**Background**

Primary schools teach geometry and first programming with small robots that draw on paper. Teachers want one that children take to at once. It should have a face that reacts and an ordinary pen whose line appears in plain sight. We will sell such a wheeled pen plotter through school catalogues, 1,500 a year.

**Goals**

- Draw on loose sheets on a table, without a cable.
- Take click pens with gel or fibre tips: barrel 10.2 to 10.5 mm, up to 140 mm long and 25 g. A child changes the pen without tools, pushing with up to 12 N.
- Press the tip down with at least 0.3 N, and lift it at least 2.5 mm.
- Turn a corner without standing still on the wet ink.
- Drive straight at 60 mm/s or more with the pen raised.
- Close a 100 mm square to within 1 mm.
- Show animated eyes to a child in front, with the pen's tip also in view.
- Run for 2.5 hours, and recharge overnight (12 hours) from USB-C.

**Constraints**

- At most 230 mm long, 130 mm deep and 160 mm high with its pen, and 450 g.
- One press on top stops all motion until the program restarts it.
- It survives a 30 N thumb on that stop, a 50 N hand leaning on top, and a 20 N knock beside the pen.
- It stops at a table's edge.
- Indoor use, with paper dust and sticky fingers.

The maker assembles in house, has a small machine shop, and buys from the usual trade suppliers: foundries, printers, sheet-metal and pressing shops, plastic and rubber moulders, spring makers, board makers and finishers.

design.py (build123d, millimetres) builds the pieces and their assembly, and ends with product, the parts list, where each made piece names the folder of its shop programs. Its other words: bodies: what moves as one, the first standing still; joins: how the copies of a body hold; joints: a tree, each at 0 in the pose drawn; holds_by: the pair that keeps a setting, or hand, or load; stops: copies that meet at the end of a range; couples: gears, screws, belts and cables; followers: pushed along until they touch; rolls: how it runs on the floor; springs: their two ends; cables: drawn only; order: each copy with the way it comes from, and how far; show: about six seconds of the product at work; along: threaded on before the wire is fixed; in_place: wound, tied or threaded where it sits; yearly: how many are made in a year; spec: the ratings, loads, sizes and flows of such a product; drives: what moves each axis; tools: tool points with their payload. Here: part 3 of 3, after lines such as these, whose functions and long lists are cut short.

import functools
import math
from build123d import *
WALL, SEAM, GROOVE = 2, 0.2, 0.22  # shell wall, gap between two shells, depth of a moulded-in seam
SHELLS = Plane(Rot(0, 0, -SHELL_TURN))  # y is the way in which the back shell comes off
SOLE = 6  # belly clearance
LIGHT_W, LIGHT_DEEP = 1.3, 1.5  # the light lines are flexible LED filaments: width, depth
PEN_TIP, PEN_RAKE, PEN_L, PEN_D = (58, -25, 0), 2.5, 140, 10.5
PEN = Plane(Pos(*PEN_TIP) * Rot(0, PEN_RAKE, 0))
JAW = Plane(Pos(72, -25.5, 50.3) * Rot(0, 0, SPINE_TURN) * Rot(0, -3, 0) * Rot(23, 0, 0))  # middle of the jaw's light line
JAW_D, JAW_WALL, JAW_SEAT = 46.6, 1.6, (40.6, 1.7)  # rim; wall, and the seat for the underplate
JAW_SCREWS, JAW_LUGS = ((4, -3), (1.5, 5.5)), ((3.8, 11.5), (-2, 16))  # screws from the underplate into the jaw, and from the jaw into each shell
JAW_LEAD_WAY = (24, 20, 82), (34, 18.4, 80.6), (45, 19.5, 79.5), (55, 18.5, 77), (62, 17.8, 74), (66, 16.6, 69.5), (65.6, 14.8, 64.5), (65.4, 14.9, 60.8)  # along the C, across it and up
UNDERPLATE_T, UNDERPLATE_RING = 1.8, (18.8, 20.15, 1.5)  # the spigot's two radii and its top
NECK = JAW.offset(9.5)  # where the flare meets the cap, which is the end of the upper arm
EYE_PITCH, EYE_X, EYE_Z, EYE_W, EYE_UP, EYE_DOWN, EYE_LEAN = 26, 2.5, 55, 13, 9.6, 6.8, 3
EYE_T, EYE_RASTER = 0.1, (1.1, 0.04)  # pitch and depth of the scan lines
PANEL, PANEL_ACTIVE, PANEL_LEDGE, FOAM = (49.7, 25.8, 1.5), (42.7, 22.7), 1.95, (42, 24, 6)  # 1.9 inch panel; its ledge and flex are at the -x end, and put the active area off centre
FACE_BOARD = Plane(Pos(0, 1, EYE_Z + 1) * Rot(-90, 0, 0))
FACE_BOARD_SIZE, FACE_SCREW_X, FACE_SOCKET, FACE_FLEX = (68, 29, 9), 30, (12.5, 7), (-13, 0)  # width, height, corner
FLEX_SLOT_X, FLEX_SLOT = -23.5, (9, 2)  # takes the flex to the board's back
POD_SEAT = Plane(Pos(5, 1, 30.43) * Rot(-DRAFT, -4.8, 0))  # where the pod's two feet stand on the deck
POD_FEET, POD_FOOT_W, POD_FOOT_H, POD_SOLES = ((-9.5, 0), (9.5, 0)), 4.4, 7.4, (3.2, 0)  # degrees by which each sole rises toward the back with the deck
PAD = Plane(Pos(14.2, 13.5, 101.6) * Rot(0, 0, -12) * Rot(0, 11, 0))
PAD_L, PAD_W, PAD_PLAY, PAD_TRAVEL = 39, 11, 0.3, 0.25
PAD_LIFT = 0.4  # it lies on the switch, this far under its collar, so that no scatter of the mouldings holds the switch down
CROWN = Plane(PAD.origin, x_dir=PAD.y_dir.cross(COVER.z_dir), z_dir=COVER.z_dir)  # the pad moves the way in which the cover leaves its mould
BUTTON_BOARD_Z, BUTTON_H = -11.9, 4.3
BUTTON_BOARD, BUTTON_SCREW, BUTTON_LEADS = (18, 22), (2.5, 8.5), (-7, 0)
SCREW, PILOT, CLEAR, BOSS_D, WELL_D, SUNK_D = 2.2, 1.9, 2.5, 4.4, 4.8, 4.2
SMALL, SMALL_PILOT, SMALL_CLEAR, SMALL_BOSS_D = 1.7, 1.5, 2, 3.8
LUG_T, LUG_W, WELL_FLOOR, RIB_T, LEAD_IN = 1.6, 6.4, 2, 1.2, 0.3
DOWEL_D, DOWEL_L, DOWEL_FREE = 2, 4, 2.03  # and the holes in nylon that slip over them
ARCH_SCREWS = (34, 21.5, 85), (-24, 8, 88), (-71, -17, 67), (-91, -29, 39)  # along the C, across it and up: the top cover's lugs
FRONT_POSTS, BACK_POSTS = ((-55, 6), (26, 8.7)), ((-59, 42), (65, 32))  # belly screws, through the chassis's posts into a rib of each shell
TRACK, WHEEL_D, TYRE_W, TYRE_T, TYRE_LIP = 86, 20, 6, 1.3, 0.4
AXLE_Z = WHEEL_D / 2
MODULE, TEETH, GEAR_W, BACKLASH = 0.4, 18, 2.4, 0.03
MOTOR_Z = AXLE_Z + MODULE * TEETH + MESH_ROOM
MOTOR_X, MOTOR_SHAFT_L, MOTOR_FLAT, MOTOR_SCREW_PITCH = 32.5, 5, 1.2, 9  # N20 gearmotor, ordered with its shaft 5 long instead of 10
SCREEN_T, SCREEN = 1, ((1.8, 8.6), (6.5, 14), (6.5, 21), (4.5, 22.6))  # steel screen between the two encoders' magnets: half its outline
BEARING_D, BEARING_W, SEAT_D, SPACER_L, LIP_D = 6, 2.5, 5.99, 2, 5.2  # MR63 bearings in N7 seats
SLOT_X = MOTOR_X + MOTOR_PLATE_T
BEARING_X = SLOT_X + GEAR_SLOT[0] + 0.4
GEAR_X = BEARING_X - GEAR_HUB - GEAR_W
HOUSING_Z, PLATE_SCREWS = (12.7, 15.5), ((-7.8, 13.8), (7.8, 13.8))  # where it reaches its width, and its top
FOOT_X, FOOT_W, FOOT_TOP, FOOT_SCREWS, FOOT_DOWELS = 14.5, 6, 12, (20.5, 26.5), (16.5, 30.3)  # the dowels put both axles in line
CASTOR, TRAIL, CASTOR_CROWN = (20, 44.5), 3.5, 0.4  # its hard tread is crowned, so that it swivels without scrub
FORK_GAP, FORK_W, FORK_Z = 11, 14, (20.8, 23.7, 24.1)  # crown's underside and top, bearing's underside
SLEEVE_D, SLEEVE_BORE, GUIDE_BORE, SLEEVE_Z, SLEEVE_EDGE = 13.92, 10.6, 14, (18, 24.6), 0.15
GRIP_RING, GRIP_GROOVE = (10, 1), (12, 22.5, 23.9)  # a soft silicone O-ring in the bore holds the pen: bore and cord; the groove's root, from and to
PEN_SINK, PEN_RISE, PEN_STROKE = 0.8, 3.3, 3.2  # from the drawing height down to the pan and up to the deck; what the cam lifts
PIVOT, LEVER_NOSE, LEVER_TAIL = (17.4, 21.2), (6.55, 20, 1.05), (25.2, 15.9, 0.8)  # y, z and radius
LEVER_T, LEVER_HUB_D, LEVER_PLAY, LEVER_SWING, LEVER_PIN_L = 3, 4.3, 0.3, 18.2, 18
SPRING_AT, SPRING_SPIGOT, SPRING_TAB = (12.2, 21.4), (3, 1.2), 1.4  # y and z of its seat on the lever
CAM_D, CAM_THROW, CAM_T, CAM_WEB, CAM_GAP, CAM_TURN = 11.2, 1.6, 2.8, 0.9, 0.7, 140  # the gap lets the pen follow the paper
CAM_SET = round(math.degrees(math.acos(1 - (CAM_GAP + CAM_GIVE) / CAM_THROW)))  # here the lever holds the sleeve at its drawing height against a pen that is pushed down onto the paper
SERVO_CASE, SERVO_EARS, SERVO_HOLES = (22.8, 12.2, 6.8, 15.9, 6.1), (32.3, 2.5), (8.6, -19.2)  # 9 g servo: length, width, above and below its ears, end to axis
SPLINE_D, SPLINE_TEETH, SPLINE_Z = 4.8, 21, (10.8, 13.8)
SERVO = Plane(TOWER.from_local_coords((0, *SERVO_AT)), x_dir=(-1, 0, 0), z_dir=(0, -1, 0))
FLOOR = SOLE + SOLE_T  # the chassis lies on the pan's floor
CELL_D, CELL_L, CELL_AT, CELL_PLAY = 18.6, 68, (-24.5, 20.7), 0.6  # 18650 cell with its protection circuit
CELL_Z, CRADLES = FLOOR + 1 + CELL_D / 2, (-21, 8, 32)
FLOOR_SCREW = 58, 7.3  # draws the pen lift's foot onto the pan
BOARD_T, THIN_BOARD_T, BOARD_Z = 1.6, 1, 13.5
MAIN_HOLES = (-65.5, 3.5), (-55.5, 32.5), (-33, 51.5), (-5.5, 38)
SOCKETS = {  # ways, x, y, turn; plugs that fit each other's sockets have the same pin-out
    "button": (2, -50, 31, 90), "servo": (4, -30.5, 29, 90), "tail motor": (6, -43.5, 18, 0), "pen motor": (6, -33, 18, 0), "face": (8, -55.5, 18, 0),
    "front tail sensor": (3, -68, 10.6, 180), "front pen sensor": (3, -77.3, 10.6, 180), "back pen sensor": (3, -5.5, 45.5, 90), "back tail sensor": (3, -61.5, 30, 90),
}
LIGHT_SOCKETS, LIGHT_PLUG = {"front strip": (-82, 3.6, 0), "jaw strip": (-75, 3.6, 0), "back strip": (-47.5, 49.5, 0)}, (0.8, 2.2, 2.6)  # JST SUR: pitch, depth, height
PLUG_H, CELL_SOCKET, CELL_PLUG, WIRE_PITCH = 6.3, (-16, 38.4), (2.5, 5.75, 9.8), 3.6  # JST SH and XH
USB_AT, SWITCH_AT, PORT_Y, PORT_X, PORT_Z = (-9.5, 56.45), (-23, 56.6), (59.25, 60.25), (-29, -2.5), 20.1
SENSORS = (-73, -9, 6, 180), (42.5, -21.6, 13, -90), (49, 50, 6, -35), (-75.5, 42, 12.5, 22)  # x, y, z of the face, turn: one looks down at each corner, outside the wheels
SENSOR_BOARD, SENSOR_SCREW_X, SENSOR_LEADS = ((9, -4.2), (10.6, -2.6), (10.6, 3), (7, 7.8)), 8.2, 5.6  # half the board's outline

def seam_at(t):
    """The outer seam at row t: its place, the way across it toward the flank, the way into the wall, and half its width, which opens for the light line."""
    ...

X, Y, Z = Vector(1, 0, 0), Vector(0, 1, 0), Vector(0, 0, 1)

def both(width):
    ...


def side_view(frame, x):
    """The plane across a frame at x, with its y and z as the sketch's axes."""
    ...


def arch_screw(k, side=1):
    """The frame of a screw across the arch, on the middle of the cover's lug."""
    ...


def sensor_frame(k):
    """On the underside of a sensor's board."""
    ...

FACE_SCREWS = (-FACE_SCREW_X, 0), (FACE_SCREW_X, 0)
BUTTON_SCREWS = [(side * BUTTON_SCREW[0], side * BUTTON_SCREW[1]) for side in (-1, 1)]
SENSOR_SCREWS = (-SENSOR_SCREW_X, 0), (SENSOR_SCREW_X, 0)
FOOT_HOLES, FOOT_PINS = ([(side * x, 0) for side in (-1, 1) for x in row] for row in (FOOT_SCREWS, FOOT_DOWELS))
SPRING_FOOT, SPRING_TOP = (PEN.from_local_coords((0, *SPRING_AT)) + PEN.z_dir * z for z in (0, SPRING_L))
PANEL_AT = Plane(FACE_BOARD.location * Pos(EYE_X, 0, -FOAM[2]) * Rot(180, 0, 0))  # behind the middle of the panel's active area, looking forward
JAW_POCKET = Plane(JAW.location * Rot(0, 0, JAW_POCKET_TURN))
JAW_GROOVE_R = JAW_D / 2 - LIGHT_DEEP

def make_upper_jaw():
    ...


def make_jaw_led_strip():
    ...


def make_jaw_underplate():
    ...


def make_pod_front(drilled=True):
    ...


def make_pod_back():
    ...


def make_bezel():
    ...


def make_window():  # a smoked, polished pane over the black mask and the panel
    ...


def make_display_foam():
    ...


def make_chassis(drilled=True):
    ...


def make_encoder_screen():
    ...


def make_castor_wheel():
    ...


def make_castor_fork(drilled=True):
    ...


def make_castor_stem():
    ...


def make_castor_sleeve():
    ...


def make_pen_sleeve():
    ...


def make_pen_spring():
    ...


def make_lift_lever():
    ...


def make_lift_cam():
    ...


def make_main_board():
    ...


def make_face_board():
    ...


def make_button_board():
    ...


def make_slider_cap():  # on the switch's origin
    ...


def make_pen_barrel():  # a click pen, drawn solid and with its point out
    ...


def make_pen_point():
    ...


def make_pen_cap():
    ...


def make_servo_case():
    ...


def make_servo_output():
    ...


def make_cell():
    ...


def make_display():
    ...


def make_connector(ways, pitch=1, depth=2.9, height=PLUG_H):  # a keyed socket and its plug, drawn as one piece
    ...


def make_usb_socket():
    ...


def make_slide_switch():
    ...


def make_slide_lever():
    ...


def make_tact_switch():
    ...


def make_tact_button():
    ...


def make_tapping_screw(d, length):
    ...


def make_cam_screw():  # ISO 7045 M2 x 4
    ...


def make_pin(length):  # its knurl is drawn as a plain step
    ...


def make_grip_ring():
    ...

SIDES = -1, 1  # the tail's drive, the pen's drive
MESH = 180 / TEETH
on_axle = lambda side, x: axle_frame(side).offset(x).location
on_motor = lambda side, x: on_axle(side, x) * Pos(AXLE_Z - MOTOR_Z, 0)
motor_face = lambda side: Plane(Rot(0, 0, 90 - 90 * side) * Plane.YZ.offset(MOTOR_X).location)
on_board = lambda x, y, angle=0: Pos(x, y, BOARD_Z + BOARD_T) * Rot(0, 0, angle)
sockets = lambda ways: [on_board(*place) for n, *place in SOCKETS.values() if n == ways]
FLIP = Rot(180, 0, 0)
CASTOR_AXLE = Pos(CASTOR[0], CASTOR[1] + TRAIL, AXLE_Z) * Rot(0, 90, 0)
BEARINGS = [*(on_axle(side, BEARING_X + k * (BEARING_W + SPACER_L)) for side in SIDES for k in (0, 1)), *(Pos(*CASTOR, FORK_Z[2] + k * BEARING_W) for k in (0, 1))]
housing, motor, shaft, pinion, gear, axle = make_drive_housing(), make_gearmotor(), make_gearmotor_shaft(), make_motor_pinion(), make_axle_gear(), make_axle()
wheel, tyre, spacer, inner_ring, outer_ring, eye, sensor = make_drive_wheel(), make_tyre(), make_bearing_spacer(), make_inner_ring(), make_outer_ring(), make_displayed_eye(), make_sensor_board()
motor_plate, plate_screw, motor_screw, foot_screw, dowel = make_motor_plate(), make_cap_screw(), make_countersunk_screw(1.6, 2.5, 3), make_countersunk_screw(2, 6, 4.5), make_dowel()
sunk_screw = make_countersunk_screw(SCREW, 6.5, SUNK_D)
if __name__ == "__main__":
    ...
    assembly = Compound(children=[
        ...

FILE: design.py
        Location() * make_upper_jaw(),  # Upper jaw-1
        JAW_POCKET.location * make_jaw_led_strip(),  # Jaw LED strip-1
        Location() * make_jaw_underplate(),  # Jaw underplate-1
        Location() * make_pod_front(),  # Pod front-1
        Location() * make_pod_back(),  # Pod back-1
        Location() * make_bezel(),  # Bezel-1
        Location() * make_window(),  # Window-1
        FACE_BOARD.location * make_face_board(),  # Face board-1
        FACE_BOARD.location * Pos(EYE_X, 0) * FLIP * make_display_foam(),  # Display foam-1
        PANEL_AT.location * make_display(),  # Display-1
        *[PANEL_AT.location * Pos(x, EYE_Z - PANEL_AT.origin.Z, PANEL[2] - EYE_T) * eye for x in both(EYE_PITCH)],  # Displayed eye

        CROWN.offset(BUTTON_BOARD_Z - THIN_BOARD_T).location * make_button_board(),  # Button board-1
        CROWN.offset(BUTTON_BOARD_Z).location * make_tact_switch(),  # Stop switch-1
        CROWN.offset(BUTTON_BOARD_Z).location * make_tact_button(),  # Stop switch button-1
        Location() * make_chassis(),  # Chassis-1
        *[Rot(0, 0, 90 - 90 * side) * housing for side in SIDES],  # Drive housing
        *[motor_face(side).location * motor_plate for side in SIDES],  # Motor plate
        *[on_motor(side, MOTOR_X) * Rot(0, 0, 90) * motor for side in SIDES],  # Gearmotor
        *[on_motor(side, MOTOR_X) * Rot(0, 0, MESH) * shaft for side in SIDES],  # Gearmotor shaft
        *[on_motor(side, GEAR_X + GEAR_W) * Rot(0, 0, MESH) * Rot(0, 180, 0) * pinion for side in SIDES],  # Motor pinion
        Plane.YZ.offset(-SCREEN_T / 2).location * make_encoder_screen(),  # Encoder screen-1
        *[on_axle(side, GEAR_X) * gear for side in SIDES],  # Axle gear
        *[on_axle(side, GEAR_X) * axle for side in SIDES],  # Axle
        *[on_axle(side, BEARING_X + BEARING_W) * spacer for side in SIDES],  # Bearing spacer
        *[place * inner_ring for place in BEARINGS],  # Bearing inner ring
        *[place * outer_ring for place in BEARINGS],  # Bearing outer ring
        *[on_axle(side, TRACK / 2) * wheel for side in SIDES],  # Drive wheel
        *[on_axle(side, TRACK / 2) * tyre for side in SIDES],  # Tyre
        CASTOR_AXLE * make_castor_wheel(),  # Castor wheel-1
        CASTOR_AXLE * Pos(0, 0, -FORK_W / 2) * make_pin(FORK_W),  # Castor pin-1
        Pos(*CASTOR, 0) * make_castor_fork(),  # Castor fork-1
        Pos(*CASTOR, FORK_Z[0]) * make_castor_stem(),  # Castor stem-1
        Pos(*CASTOR, FORK_Z[2]) * make_castor_sleeve(),  # Castor sleeve-1
        SERVO.location * make_servo_case(),  # Servo-1
        SERVO.location * make_servo_output(),  # Servo output-1
        SERVO.offset(SPLINE_Z[1] - CAM_T).location * make_lift_cam(),  # Lift cam-1
        SERVO.offset(SPLINE_Z[1] + CAM_WEB).location * make_cam_screw(),  # Cam screw-1
        PEN.location * make_lift_lever(),  # Lift lever-1
        side_view(PEN, -LEVER_PIN_L / 2).location * Pos(*PIVOT) * make_pin(LEVER_PIN_L),  # Lever pin-1
        PEN.location * make_pen_sleeve(),  # Pen sleeve-1
        PEN.offset(sum(GRIP_GROOVE[1:]) / 2).location * make_grip_ring(),  # Grip ring-1
        PEN.location * Pos(0, *SPRING_AT) * make_pen_spring(),  # Pen spring-1
        PEN.location * make_pen_barrel(),  # Pen barrel-1
        PEN.location * make_pen_point(),  # Pen point-1
        PEN.location * make_pen_cap(),  # Pen cap-1
        Pos(*CELL_AT, CELL_Z) * Rot(0, 90, 0) * make_cell(),  # Cell-1
        Pos(0, 0, BOARD_Z) * make_main_board(),  # Main board-1
        *[sensor_frame(k).offset(THIN_BOARD_T).location * FLIP * sensor for k in range(len(SENSORS))],  # Sensor board
        on_board(*USB_AT) * make_usb_socket(),  # USB socket-1
        on_board(*SWITCH_AT) * make_slide_switch(),  # Power switch-1
        on_board(*SWITCH_AT) * make_slide_lever(),  # Power switch lever-1
        on_board(*SWITCH_AT) * make_slider_cap(),  # Slider cap-1
        on_board(*CELL_SOCKET) * make_connector(3, *CELL_PLUG),  # Cell connector-1
        *[on_board(*place) * make_connector(2, *LIGHT_PLUG) for place in LIGHT_SOCKETS.values()],  # Light connector
        *[place * make_connector(2) for place in sockets(2)],  # Connector 2-way
        *[place * make_connector(3) for place in sockets(3)],  # Connector 3-way
        *[place * make_connector(4) for place in sockets(4)],  # Connector 4-way
        *[place * make_connector(6) for place in sockets(6)],  # Connector 6-way
        *[place * make_connector(8) for place in (*sockets(8), FACE_BOARD.location * Pos(*FACE_SOCKET, BOARD_T))],  # Connector 8-way
        *[arch_screw(k).offset(LUG_T / 2 + WELL_FLOOR).location * make_tapping_screw(SCREW, 9.5) for k in range(len(ARCH_SCREWS))],  # Shell screw
        *[FACE_BOARD.location * Pos(*at, BOARD_T + 2.5) * make_tapping_screw(SCREW, 9.5) for at in FACE_SCREWS],  # Shell screw
        *[Pos(*at, FLOOR + 0.2) * FLIP * make_tapping_screw(SCREW, 19) for at in FRONT_POSTS + BACK_POSTS],  # Belly screw
        *[NECK.location * Pos(*at, -JAW_WALL) * FLIP * make_tapping_screw(SCREW, 6.5) for at in JAW_LUGS],  # Jaw screw
        *[place * FLIP * sunk_screw for place in (Pos(*FLOOR_SCREW, SOLE + 0.15), *(POD_SEAT.location * Pos(*at, 0.1 - WALL) for at in POD_FEET))],  # Sunk screw
        *[JAW.location * Pos(*at, -LIGHT_W / 2 - UNDERPLATE_T) * FLIP * sunk_screw for at in JAW_SCREWS],  # Sunk screw
        *[Pos(*at, BOARD_Z + BOARD_T) * make_tapping_screw(SMALL, 6.5) for at in MAIN_HOLES],  # Board screw
        *[SERVO.location * Pos(x, 0) * FLIP * make_tapping_screw(SMALL, 6.5) for x in SERVO_HOLES],  # Board screw
        *[CROWN.location * Pos(*at, BUTTON_BOARD_Z - THIN_BOARD_T) * FLIP * make_tapping_screw(SMALL, 5) for at in BUTTON_SCREWS],  # Short screw
        *[sensor_frame(k).location * Pos(*at, THIN_BOARD_T) * make_tapping_screw(SMALL, 5) for k in range(len(SENSORS)) for at in SENSOR_SCREWS],  # Short screw
        *[on_motor(side, SLOT_X - 0.2) * Pos(0, y) * motor_screw for side in SIDES for y in both(MOTOR_SCREW_PITCH)],  # Motor screw
        *[motor_face(side).location * Pos(*at) * FLIP * plate_screw for side in SIDES for at in PLATE_SCREWS],  # Plate screw
        *[Pos(*at, SOLE) * FLIP * foot_screw for at in FOOT_HOLES],  # Foot screw
        *[Pos(*at, FOOT_TOP - DOWEL_L - 0.1) * dowel for at in FOOT_PINS],  # Dowel
    ])

WHITE, BLACK, CYAN, NATURAL = "#e4e6e7 plastic", "#08090a plastic", "#00e5ee plastic", "#e9e9e4 plastic"
made = lambda name, material, finish: {name: {"folder": name.lower().replace(" ", "_"), "material": material, "finish": finish}}
bought = lambda name, what, finish, grams, **more: {name: {"bought": what, "finish": finish, "grams": grams, **more}}
copies = lambda name, *numbers: [f"{name}-{n}" for n in numbers]
thread = lambda male, d, pitch, start, end, x=0.0: {"male": male, "d": d, "pitch": pitch, "from": [x, 0, start], "to": [x, 0, end]}
put = lambda what, way, travel: {"put": what if isinstance(what, list) else [what], "from": list(way), "travel": travel}
GEARMOTOR = "micro metal gear motor N20, 6 V, 100 rpm, 150:1, 0.4 A stall, D shaft 3 x 5 long, encoder with 12 counts and a 2 mm magnet"
MICRO_SERVO = "hobby servo micro 9 g, 4.8 to 6 V, 0.7 A stall, 0.15 N m"
MR63, GEL_PEN, TFT = "ball bearing MR63ZZ 3 x 6 x 2.5", "gel rollerball click pen with clip, 10.5 x 140", "TFT display 1.9 inch with flex, 170 x 320, SPI, 3.3 V, backlight 60 mA"
TACT, SLIDE = "tactile switch 6 x 6 x 4.3, surface mount, 5 N", "slide switch SPDT, 8.6 x 4.4, 2 mm travel, lever 4, right angle, 0.1 A"
BOARD_PLUGS = ["Cell connector-1", "Connector 2-way-1", "Connector 4-way-1", "Connector 8-way-1", *copies("Connector 3-way", 1, 2, 3, 4), *copies("Connector 6-way", 1, 2), *copies("Light connector", 1, 2, 3)]
DRIVES = {"tail": (1, -1), "pen": (2, 1)}  # copy number, side
PAIR, SENSOR_CORES, SERVO_CORES = ("red", "black"), ("red", "yellow", "black"), ("red", "black", "yellow")
MOTOR_CORES = "yellow", "green", "black", "blue", "white", "red"
pin_row = lambda plane, angle, pitch: (plane.x_dir * math.cos(math.radians(angle)) + plane.y_dir * math.sin(math.radians(angle))) * pitch


def lead(colours, start, end, *points, d=0.6):
    """A round bundle of wires through points; each end is (place, way, step from one core's terminal to the next)."""
    points, cores = [Vector(p) for p in (start[0], *points, end[0])], len(colours)
    ways = [w.normalized() for w in (start[1], *((b - p).normalized() + (p - a).normalized() for a, p, b in zip(points, points[1:], points[2:])), end[1])]
    sides = [-start[2].normalized()]
    for way in ways[1:]:
        sides.append((sides[-1] - way * sides[-1].dot(way)).normalized())
    radius = d / 2 / math.sin(math.pi / cores) if cores > 1 else 0

    def core(k):
        angle = (k + 0.5) * math.pi / cores * (-1) ** k
        places = [p + (side * math.cos(angle) + way.cross(side) * math.sin(angle)) * radius for p, way, side in zip(points, ways, sides)]
        places[0], places[-1] = (Vector(at) + step * (k - (cores - 1) / 2) for at, _, step in (start, end))
        return [["frame", list(place), list(way)] for place, way in zip(places, ways)]
    return [{"d": d, "finish": f"{colour} rubber", "through": core(k)} for k, colour in enumerate(colours)]


def plug(name, first=0.0):
    """The top of a plug; first shifts the wires along it where a way stays empty."""
    (x, y, angle), pitch, height = (LIGHT_SOCKETS[name], *LIGHT_PLUG[::2]) if name in LIGHT_SOCKETS else (SOCKETS[name][1:], 1, PLUG_H)
    row = pin_row(Plane.XY, angle, pitch)
    return Vector(x, y, BOARD_Z + BOARD_T + height) + row * first, Z, row


def cell_plug(x):
    return (CELL_SOCKET[0] + x * CELL_PLUG[0], CELL_SOCKET[1], BOARD_Z + BOARD_T + CELL_PLUG[2]), -Z, X * CELL_PLUG[0]


def strip_pads(t):
    """The solder pads on an LED strip's back at row t."""
    seam, up, way, _ = seam_at(t)
    return seam + way.normalized() * LIGHT_DEEP, -way.normalized(), up * 0.65


def sensor_pads(k):
    return sensor_frame(k).from_local_coords((0, -SENSOR_LEADS, THIN_BOARD_T)), -Z, pin_row(sensor_frame(k), 0, WIRE_PITCH)


def encoder_pads(side):
    return (side * (MOTOR_X - 26.5), 0, MOTOR_Z + 5), -Z, Y * (side * 1.5)


def drive_steps(n, side):
    out, first, second = X * side, 2 * n - 1, 2 * n
    bearing = lambda k: [f"Bearing outer ring-{k}", f"Bearing inner ring-{k}"]
    return [
        {"put": [f"Drive housing-{n}"]}, put(copies("Dowel", first, second), -Z, 6),
        {"put": [f"Axle gear-{n}"], "path": [list(out * -0.45), [0, 0, -12]]},
        put(bearing(first), out, 10), put(f"Bearing spacer-{n}", out, 8), put(bearing(second), out, 6),
        # The wheel is pressed onto its axle on the bench, against the collar. A 0.5 feeler in the slot backs the gear while the axle is pressed in, so no force passes through the balls.
        {"group": f"wheel {n}", "steps": [{"put": [f"Drive wheel-{n}"]}, {"put": [f"Tyre-{n}"], "in_place": "poured"}, put(f"Axle-{n}", -out, 10)]}, put(f"@wheel {n}", out, 18),
        {"group": f"motor {n}", "steps": [{"put": [f"Gearmotor-{n}", f"Gearmotor shaft-{n}"]}, put(f"Motor plate-{n}", out, 8), put(copies("Motor screw", first, second), out, 8), put(f"Motor pinion-{n}", out, 8)]},
        put(f"@motor {n}", Z, 12), put(copies("Plate screw", first, second), -out, 8),
    ]


product = {
    "name": "Wheeled drawing robot",
    "yearly": 1500,
    "pieces": {
        **{k: v for name in ("Belly pan", "Front shell", "Back shell", "Top cover", "Crown pad", "Upper jaw", "Jaw underplate", "Pod front", "Pod back") for k, v in made(name, "PC-ABS", WHITE).items()},
        **made("Chassis", "PA6-GF30", BLACK), **made("Castor fork", "PA6-GF30", NATURAL), **made("Encoder screen", "galvanised steel DX51D", "zinc steel"),
        **made("Bezel", "PC-ABS", BLACK), **made("Window", "PC", "clear #707478"), **made("Slider cap", "PC-ABS", BLACK),
        **{k: v for name in ("Drive wheel", "Castor wheel", "Motor pinion", "Axle gear", "Lift cam", "Lift lever") for k, v in made(name, "acetal (POM)", NATURAL).items()},
        **{k: v for name in ("Main board", "Face board", "Button board", "Sensor board") for k, v in made(name, "FR4", "green plastic").items()},
        **{k: v for name in ("Bearing spacer", "Castor sleeve", "Pen sleeve") for k, v in made(name, "brass C360", "brass").items()},
        **made("Axle", "stainless steel 303", "stainless steel"), **made("Castor stem", "stainless steel 303", "stainless steel"),
        **made("Drive housing", "aluminium 6061-T6", "aluminium"), **made("Motor plate", "aluminium 5052-H32", "aluminium"), **made("Pen spring", "stainless steel 304", "stainless steel"),
        **made("Tyre", "TPU", "#d4d6d7 rubber"), **made("Display foam", "foam", "black rubber"),
        **bought("Gearmotor", GEARMOTOR, "steel", 10.5, threads=[thread(False, 1.6, 0.35, 0, -1.5, x) for x in both(MOTOR_SCREW_PITCH)]),
        **bought("Gearmotor shaft", GEARMOTOR, "steel", 1.5),
        **bought("Servo", MICRO_SERVO, "blue plastic", 8.3),
        **bought("Servo output", MICRO_SERVO, "white plastic", 0.7, threads=[thread(False, 2, 0.4, SPLINE_Z[1], SPLINE_Z[1] - 4)]),
        **bought("Bearing inner ring", MR63, "steel", 0.1), **bought("Bearing outer ring", MR63, "steel", 0.2),
        **bought("Pen barrel", GEL_PEN, "#e4e6e7 plastic", 6, material="ABS"), **bought("Pen cap", GEL_PEN, "#e4e6e7 plastic", 4.5, material="ABS"), **bought("Pen point", GEL_PEN, "steel", 0.03),
        **bought("Cell", "lithium-ion cell 18650, 3.6 V 2600 mAh, with 5 A protection circuit, thermistor and leads", "blue plastic", 47.5),
        **bought("Display", TFT, BLACK, 4.5, material="glass"), **bought("Displayed eye", TFT, CYAN, 0.01, material="glass"),
        **{k: v for name, ma in (("Front", 80), ("Back", 80), ("Jaw", 55)) for k, v in bought(f"{name} LED strip", f"flexible COB LED filament 1.3 x 1.5, cyan, 5 V {ma} mA, with leads", CYAN, ma / 160).items()},
        **bought("Stop switch", TACT, "black plastic", 0.2), **bought("Stop switch button", TACT, "black plastic", 0.03),
        **bought("Power switch", SLIDE, "steel", 0.5), **bought("Power switch lever", SLIDE, "black plastic", 0.03),
        **bought("USB socket", "USB-C socket, 16 contacts, 5 V 3 A", "steel", 0.6),
        **bought("Cell connector", "JST XH 3-way socket with plug, 3 A", "white plastic", 0.7), **bought("Light connector", "JST SUR 2-way socket with plug, 0.5 A", "white plastic", 0.04),
        **{k: v for n in (2, 3, 4, 6, 8) for k, v in bought(f"Connector {n}-way", f"JST SH {n}-way socket with plug, 1 A", "white plastic", 0.03 * n + 0.05).items()},
        **bought("Motor screw", "countersunk screw ISO 7046 M1.6 x 2.5", "steel", 0.05, threads=[thread(True, 1.6, 0.35, -0.7, -2.5)]),
        **bought("Cam screw", "pan head screw ISO 7045 M2 x 4", "steel", 0.2, threads=[thread(True, 2, 0.4, 0, -4)]),
        "Plate screw": {"bought": "ISO4762 M1.6x5"}, "Foot screw": {"bought": "ISO10642 M2x6"}, "Belly screw": {"bought": "TAPPING 2.2x19"}, "Shell screw": {"bought": "TAPPING 2.2x9.5"},
        "Jaw screw": {"bought": "TAPPING 2.2x6.5"}, "Board screw": {"bought": "TAPPING 1.7x6.5"}, "Short screw": {"bought": "TAPPING 1.7x5"},
        **bought("Sunk screw", "countersunk tapping screw 2.2 x 6.5 for plastics", "steel", 0.15, threads=[thread(True, SCREW, -0.8, -1, -6.5)]),
        **{k: v for name, length in (("Castor pin", FORK_W), ("Lever pin", LEVER_PIN_L)) for k, v in bought(name, f"hinge pin 2 x {length}, one end knurled, stainless", "stainless steel", 0.025 * length).items()},
        "Grip ring": {"bought": "ORING 10x1", "material": "silicone 40 Shore A", "finish": "black rubber"},
        "Dowel": {"bought": "ISO2338 2x4"},
    },
    "bodies": {
        "frame": ["Chassis-1"],
        **{f"{name} wheel": [f"Axle-{n}", f"Axle gear-{n}", f"Bearing spacer-{n}", *copies("Bearing inner ring", 2 * n - 1, 2 * n), f"Drive wheel-{n}", f"Tyre-{n}"] for name, (n, _) in DRIVES.items()},
        **{f"{name} motor": [f"Gearmotor shaft-{n}", f"Motor pinion-{n}"] for name, (n, _) in DRIVES.items()},
        "castor": ["Castor fork-1", "Castor stem-1", "Castor pin-1", *copies("Bearing inner ring", 5, 6)],
        "castor wheel": ["Castor wheel-1"],
        "cam": ["Servo output-1", "Lift cam-1", "Cam screw-1"],
        "lever": ["Lift lever-1"],
        "pen": ["Pen sleeve-1", "Grip ring-1", "Pen barrel-1", "Pen point-1", "Pen cap-1"],
        "crown": ["Crown pad-1"],
        "stop button": ["Stop switch button-1"],
        "power lever": ["Power switch lever-1", "Slider cap-1"],
    },
    "joins": [
        # The pinions go on with the shaft's inner end held.
        *[[f"{a}-{n}", f"{b}-{n}", "press"] for n in (1, 2) for a, b in (("Motor pinion", "Gearmotor shaft"), ("Axle gear", "Axle"), ("Drive wheel", "Axle"))],
        *[[f"Tyre-{n}", f"Drive wheel-{n}", "overmould"] for n in (1, 2)],
        *[[f"{piece}-{k}", f"Drive housing-{(k + 1) // 2}", "press"] for piece in ("Bearing outer ring", "Dowel") for k in (1, 2, 3, 4)],
        *[[f"Bearing outer ring-{k}", "Castor sleeve-1", "press"] for k in (5, 6)],
        ["Castor pin-1", "Castor fork-1", "press"], ["Castor stem-1", "Castor fork-1", "press"], ["Castor sleeve-1", "Chassis-1", "glue"],
        ["Lever pin-1", "Chassis-1", "press"], ["Pen barrel-1", "Grip ring-1", "press"], ["Cell-1", "Chassis-1", "snap"], ["Encoder screen-1", "Chassis-1", "glue"],
        *[[f"{side} LED strip-1", "Belly pan-1", "glue"] for side in ("Front", "Back")], ["Jaw LED strip-1", "Jaw underplate-1", "glue"],
        ["Bezel-1", "Pod front-1", "glue"], ["Window-1", "Bezel-1", "glue"], ["Slider cap-1", "Power switch lever-1", "glue"],
        ["Display foam-1", "Face board-1", "glue"], ["Display-1", "Display foam-1", "glue"],
        ["Stop switch-1", "Button board-1", "solder"], ["Connector 8-way-2", "Face board-1", "solder"],
        *[[part, "Main board-1", "solder"] for part in ("USB socket-1", "Power switch-1", *BOARD_PLUGS)],
    ],
    "joints": [
        *[{"name": f"{name} wheel", "type": "hinge", "on": "frame", "moves": f"{name} wheel", "at": [side * TRACK / 2, 0, AXLE_Z], "axis": [1, 0, 0]} for name, (_, side) in DRIVES.items()],
        *[{"name": f"{name} motor", "type": "hinge", "on": "frame", "moves": f"{name} motor", "at": [side * MOTOR_X, 0, MOTOR_Z], "axis": [1, 0, 0]} for name, (_, side) in DRIVES.items()],
        {"name": "castor swivel", "type": "hinge", "on": "frame", "moves": "castor", "at": [*CASTOR, FORK_Z[2] + BEARING_W], "axis": [0, 0, 1]},
        {"name": "castor wheel", "type": "hinge", "on": "castor", "moves": "castor wheel", "at": list(CASTOR_AXLE.position), "axis": [1, 0, 0]},
        {"name": "cam", "type": "hinge", "on": "frame", "moves": "cam", "at": list(SERVO.offset(SPLINE_Z[0]).origin), "axis": list(SERVO.z_dir), "range": [0, CAM_TURN]},
        {"name": "lever", "type": "hinge", "on": "frame", "moves": "lever", "at": list(PEN.from_local_coords((0, *PIVOT))), "axis": list(-PEN.x_dir), "range": [0, LEVER_SWING]},
        # 0 is the point on the paper; off the paper the sleeve sinks 0.8 further, onto the pan
        {"name": "pen lift", "type": "slide", "on": "frame", "moves": "pen", "at": list(PEN.offset(sum(SLEEVE_Z) / 2).origin), "axis": list(PEN.z_dir), "range": [0, PEN_RISE]},
        {"name": "crown", "type": "slide", "on": "frame", "moves": "crown", "at": list(PAD.origin), "axis": list(-CROWN.z_dir), "range": [-PAD_LIFT, PAD_TRAVEL], "holds_by": "hand"},
        {"name": "stop button", "type": "slide", "on": "frame", "moves": "stop button", "at": list(CROWN.offset(BUTTON_BOARD_Z + 3).origin), "axis": list(-CROWN.z_dir), "range": [0, PAD_TRAVEL]},
        {"name": "power", "type": "slide", "on": "frame", "moves": "power lever", "at": list((on_board(*SWITCH_AT) * Pos(-1, 2, 2.2)).position), "axis": [1, 0, 0], "range": [0, 2], "holds_by": ["Power switch-1", "Power switch lever-1"]},
    ],
    "couples": [
        *[{"follows": f"{name} motor", "drive": f"{name} wheel", "ratio": -1, "between": [f"Motor pinion-{n}", f"Axle gear-{n}"]} for name, (n, _) in DRIVES.items()],
        {"follows": "pen lift", "drive": "lever", "ratio": PEN_RISE / LEVER_SWING, "between": ["Pen sleeve-1", "Lift lever-1"]},  # the lever's nose is a single tooth in the sleeve's groove
    ],
    "followers": [
        {"joint": "lever", "between": ["Lift lever-1", "Lift cam-1"], "toward": -1},
        {"joint": "stop button", "between": ["Stop switch button-1", "Crown pad-1"], "toward": -1},
    ],
    "stops": [{"joint": "pen lift", "at": PEN_RISE, "between": ["Pen sleeve-1", "Front shell-1"]}, {"joint": "crown", "at": -PAD_LIFT, "between": ["Crown pad-1", "Top cover-1"]}],
    "springs": [{"copy": "Pen spring-1", "from": ["lever", list(SPRING_FOOT)], "to": ["frame", list(SPRING_TOP)]}],
    "rolls": {"along": [0, -1, 0], "wheels": [["tail wheel", "Tyre-1"], ["pen wheel", "Tyre-2"], ["castor wheel", "Castor wheel-1"]]},
    "drives": [  # the wheels' figures hold at 5 V, under the bridge's current limit
        *[{"joint": f"{name} wheel", "by": [f"Gearmotor-{n}", f"Gearmotor shaft-{n}"], "rated": 0.02, "peak": 0.035, "speed": 420} for name, (n, _) in DRIVES.items()],
        {"joint": "cam", "by": ["Servo-1", "Servo output-1"], "rated": 0.05, "peak": 0.15, "speed": 500},
    ],
    "tools": [{"on": "Pen sleeve-1", "at": list(PEN_TIP), "payload_kg": 0.025}],
    # Rails, all on the main board:
    #   cell 3.6 V, 3 A through resettable fuse F1 and Q3 (cell lead, 3-way with thermistor, 3 A)
    #   USB-C 5 V, 3 A: opens Q3 and feeds the robot through D1 in the cell's place, while U1 charges the cell with 0.3 A, whatever the switch's place
    #   load switch Q1, which the slide switch turns on, follows both sources: with it off, only the charger is live
    #   5 V 1.7 A from boost converter U2, which draws 2.9 A at the cell's lowest 3.3 V: wheel motors, servo, light lines
    #   3.3 V 1 A from regulator U3: controller, gyroscope, encoders, edge sensors, display
    # Loads and inputs:
    #   wheel motors, 0.4 A stall each: dual H-bridge U5, 1 A a channel, set to 0.15 A; their encoders: controller U4 (two like motor leads, 6-way, 1 A)
    #   servo, 0.7 A stall: 5 V through power switch U8, 1 A, and a pulse from U4 (its own lead, cut short and given a 4-way plug, 1 A); no brakes, no fan
    #   stop button under the crown pad: clears latch U7, which puts the bridge to sleep and opens U8, so all three drives stay cut until U4 sets it again (button lead, 2-way)
    #   edge sensors at the four corners: analogue inputs of U4 (four like sensor leads, 3-way)
    #   flank filaments, 80 mA each, and jaw filament, 55 mA: switched by Q2 (three light leads, with a smaller 2-way plug)
    #   display: SPI from U4 (face lead, 8-way)
    # The face, button and jaw leads have loops that let the upper body be lifted and unplugged.
    # A dab of silicone relieves each soldered end; it isn't drawn
    "cables": [
        *lead(("red",), ((CELL_AT[0] + CELL_L, CELL_AT[1], CELL_Z + 1), X, Y), cell_plug(-1), (47, 23.5, 22), (43, 27.4, 26.3), (20, 26.7, 26.8), (-8, 28, 27.3), (-17, 34, 28.2), d=0.9),
        *lead(("black", "yellow"), ((*CELL_AT, CELL_Z + 2), -X, Y * 1.5), cell_plug(0.5), (-29, 23, 24.2), (-26, 28.5, 27.8), (-18, 35, 28.6), d=0.9),
        *lead(MOTOR_CORES, plug("tail motor"), encoder_pads(-1), (-42, 14.5, 25.5), (-35, 6, 24.4), (-22, 2.5, 24.2), (-11, 0.5, 25.4)),
        *lead(MOTOR_CORES, plug("pen motor"), encoder_pads(1), (-29.5, 13.5, 24.2), (-22, 7.5, 23.6), (-12, 5.5, 24), (-5, 4.2, 25.6), (1.5, 2, 25.9)),
        *lead(SERVO_CORES, plug("servo", -0.5), ((53.1, 25.1, 22.5), X, Z), (-27.5, 31.5, 25.2), (-14, 31, 25.5), (10, 29, 26), (30, 29, 26), (43, 28.8, 25.5), (48.5, 26, 24)),
        *lead(("grey", "orange", "green", "blue", "white", "yellow", *PAIR), plug("face"), (FACE_BOARD.from_local_coords((*FACE_SOCKET, BOARD_T + PLUG_H)), -Y, X),
              (-50, 15, 26.6), (-36, 11.5, 26.6), (-22, 10.5, 26.4), (-9, 9.5, 25.2), (0.5, 7.5, 24.8), (4.9, 5.6, 28.8), (4.8, 5.6, 34), (3, 8, 39.5), (-3, 11.5, 44), (-11, 14, 49), (-12, 16, 58), (-2, 18, 63), (9, 20, 58), (12.5, 16.5, 50.5)),
        {"d": 0.2, "finish": "orange plastic", "through": [  # the panel's flex, from its short end through the board's slot
            ["frame", list(FACE_BOARD.from_local_coords((x, 0, z))), list(way)]
            for x, z, way in ((EYE_X - PANEL_LEDGE - PANEL[0] / 2, -FOAM[2] - 0.5, -X), (FLEX_SLOT_X - 1.7, -FOAM[2] + 1, Y), (FLEX_SLOT_X, -0.5, Y), (FLEX_SLOT_X, BOARD_T, Y), (FLEX_SLOT_X + 2, 3.4, X), (FACE_FLEX[0] - 4.4, 2.6, X))]},
        *lead(SENSOR_CORES, plug("front tail sensor"), sensor_pads(0), (-68.3, 7.5, 25), (-70, 0.5, 23.5)),
        *lead(SENSOR_CORES, plug("front pen sensor"), sensor_pads(1), (-74, 7, 26.5), (-62, -4, 22), (-50, -12.5, 20), (-30, -14, 20), (0, -14, 20.5), (17, -16, 21), (26, -19.5, 23.8), (33, -21.5, 25.6)),
        *lead(SENSOR_CORES, plug("back pen sensor"), sensor_pads(2), (-2.5, 49, 25.5), (8, 57.5, 23.5), (20, 60, 21.5), (35, 55.5, 21), (43.5, 47.5, 20.5)),
        *lead(SENSOR_CORES, plug("back tail sensor"), sensor_pads(3), (-64, 31.5, 26.3), (-70, 35, 26.3)),
        *lead(PAIR, plug("front strip"), strip_pads(10.35), (-85, 3, 24), (-96, 2, 27)),
        *lead(PAIR, plug("back strip"), strip_pads(31.6), (-50.5, 49.5, 21.2), (-58, 49.3, 21.4), (-67, 47.5, 24.5), (-78, 43, 27), (-90, 34.5, 28)),
        *lead(PAIR, plug("button"), (CROWN.from_local_coords((*BUTTON_LEADS, BUTTON_BOARD_Z - THIN_BOARD_T)), CROWN.z_dir, pin_row(CROWN, 270, WIRE_PITCH)),
              (-54, 27, 26), (-68, 23, 27.5), (-78, 27, 30), (-78, 33, 37), (-77, 27, 44), (-75, 16, 47.5), (-70, 12, 55), (-57, 13, 66), (-38, 13, 77), (-18, 13, 82), (-2, 15, 86)),
        *lead(PAIR, plug("jaw strip"), (JAW_POCKET.from_local_coords((JAW_GROOVE_R, 0, 0)), JAW_POCKET.x_dir, JAW_POCKET.y_dir * 1.4),
              (-77, 5, 24), (-79.5, 10, 30), (-81, 22, 33), (-82, 28, 39), (-81, 22, 45), (-77, 11.5, 49), (-71, 8, 56), (-57, 8, 67), (-38, 8, 78), (-18, 8, 82.5), (10, 8, 83.5), *map(SHELLS.from_local_coords, JAW_LEAD_WAY),
              *(JAW_POCKET.from_local_coords((r, 0, z)) for r, z in ((15.6, 3.5), (17.2, 1.1), (19.5, 0.3)))),
    ],
    "order": [  # screws that go into metal get thread locker
        {"group": "chassis", "steps": [
            {"put": ["Chassis-1"]},
            {"group": "castor", "steps": [
                {"put": ["Castor sleeve-1"]},
                *[put([f"Bearing outer ring-{k}", f"Bearing inner ring-{k}"], -Z, 8) for k in (6, 5)],
                put("Castor stem-1", Z, 12), put("Castor fork-1", -Z, 6),
                put("Castor wheel-1", -Z, 16), put("Castor pin-1", X, 16),
            ]},
            put("@castor", -Z, 26), put("Encoder screen-1", Z, 8),
            {"group": "lift", "steps": [{"put": ["Pen sleeve-1"]}, put("Grip ring-1", PEN.z_dir, 5), put("Lift lever-1", PEN.y_dir, 5), put("Pen spring-1", PEN.z_dir, 5)]},
            put("@lift", -PEN.z_dir, 20), put("Lever pin-1", PEN.x_dir, 20),
            {"group": "servo", "steps": [{"put": ["Servo-1", "Servo output-1"]}, put("Lift cam-1", -Y, 6), put("Cam screw-1", -Y, 6)]},
            put("@servo", Z, 16), put(copies("Board screw", 5, 6), Y, 8),
        ]},
        {"put": ["Belly pan-1"]},
        put("@chassis", Z, 30), put("Sunk screw-1", -Z, 8),
        *[step for n, side in DRIVES.values() for step in ({"group": f"drive {n}", "steps": drive_steps(n, side)}, put(f"@drive {n}", Z, 30), put(copies("Foot screw", 2 * n - 1, 2 * n), -Z, 8))],
        {"group": "main board", "steps": [
            {"put": ["Main board-1"]},
            put(["USB socket-1", *BOARD_PLUGS], Z, 6),
            put(["Power switch-1", "Power switch lever-1"], Z, 6),
        ]},
        {"put": ["@main board"], "path": [[0, -3.7, 0], [0, 0, 25]]},
        put(copies("Board screw", 1, 2, 3, 4), Z, 10), put("Slider cap-1", Y, 8), put("Cell-1", Z, 22),
        put(copies("Sensor board", 1, 2, 3, 4), Z, 25), put(copies("Short screw", *range(3, 11)), Z, 8),
        {"put": ["Front LED strip-1"], "in_place": "threaded"}, {"put": ["Back LED strip-1"], "in_place": "threaded"},
        {"group": "upper body", "steps": [
            {"put": ["Front shell-1"]},
            {"group": "pod", "steps": [
                {"put": ["Pod front-1"]},
                put("Bezel-1", -Y, 6), put("Window-1", -Y, 10),
                {"group": "face board", "steps": [{"put": ["Face board-1"]}, put("Connector 8-way-2", Y, 6), put("Display foam-1", -Y, 6), put(["Display-1", *copies("Displayed eye", 1, 2)], -Y, 6)]},
                put("@face board", Y, 15), put("Pod back-1", Y, 12), put(copies("Shell screw", 5, 6), Y, 30),
            ]},
            put("@pod", -SHELLS.y_dir, 60), put(copies("Sunk screw", 2, 3), -POD_SEAT.z_dir, 10),
            {"group": "cover", "steps": [
                {"put": ["Top cover-1"]}, put("Crown pad-1", -CROWN.z_dir, 14),
                {"group": "button board", "steps": [{"put": ["Button board-1"]}, put(["Stop switch-1", "Stop switch button-1"], CROWN.z_dir, 6)]},
                put("@button board", -CROWN.z_dir, 8), put(copies("Short screw", 1, 2), -CROWN.z_dir, 8),
            ]},
            put("@cover", (SHELLS.y_dir + Z).normalized(), 40), {"put": ["Back shell-1"], "path": [list(SHELLS.y_dir * 3 + SHELLS.x_dir), list(SHELLS.y_dir * 70)]},
            put(copies("Shell screw", 1, 2, 3, 4), SHELLS.y_dir, 45),
            {"put": ["Upper jaw-1"], "path": [list(JAW.z_dir * -0.5), list(JAW.y_dir * -50)]}, put(copies("Jaw screw", 1, 2), -JAW.z_dir, 15),
            {"group": "underplate", "steps": [{"put": ["Jaw underplate-1"]}, put("Jaw LED strip-1", JAW.z_dir, 6)]},
            put("@underplate", -JAW.z_dir, 4), put(copies("Sunk screw", 4, 5), -JAW.z_dir, 8),
        ]},
        put("@upper body", Z, 35), put(copies("Belly screw", 1, 2, 3, 4), -Z, 22),
        # With the cam at CAM_SET, the pen is pushed through the sleeve's O-ring until it stands on the paper.
        put(["Pen barrel-1", "Pen point-1", "Pen cap-1"], PEN.z_dir, 75),
    ],
    "show": [
        {"light": True, "seconds": 0.4},
        {"move": {"cam": CAM_SET}, "seconds": 0.3},
        {"move": {"cam": 0}, "seconds": 0.3},
        {"move": {"roll": 70}, "seconds": 1.4},
        {"move": {"cam": CAM_TURN}, "seconds": 0.6},
        {"move": {"roll": 55, "castor swivel": 180}, "seconds": 0.5},
        {"move": {"roll": -45}, "seconds": 1.3},
        {"move": {"roll": -30, "castor swivel": 360}, "seconds": 0.5},
        {"move": {"cam": 0}, "seconds": 0.5},
        {"move": {"roll": 0}, "seconds": 0.8},
    ],
    "spec": {
        "grams": 370,
        "volts": 3.6, "watts": 3.3, "run_hours": 2.5,
        "work": [{"drive": "cam", "by": "motor", "out": "pen lift", "travel": PEN_STROKE, "newtons": 3, "rated": 50}],
        "loads": [  # a pen pushed in, a thumb on the crown pad, a knock on the jaw, a hand on the arch
            {"on": "Pen sleeve-1", "newtons": 12, "way": list(-PEN.z_dir)}, {"on": "Crown pad-1", "newtons": 30, "way": list(-CROWN.z_dir)},
            {"on": "Upper jaw-1", "newtons": 20, "way": [0, 0, -1], "at": list(JAW.from_local_coords((16, -6, 4)))}, {"on": "Top cover-1", "newtons": 50, "way": [0, 0, -1], "at": [-20, 18, 102]},
        ],
    },
}
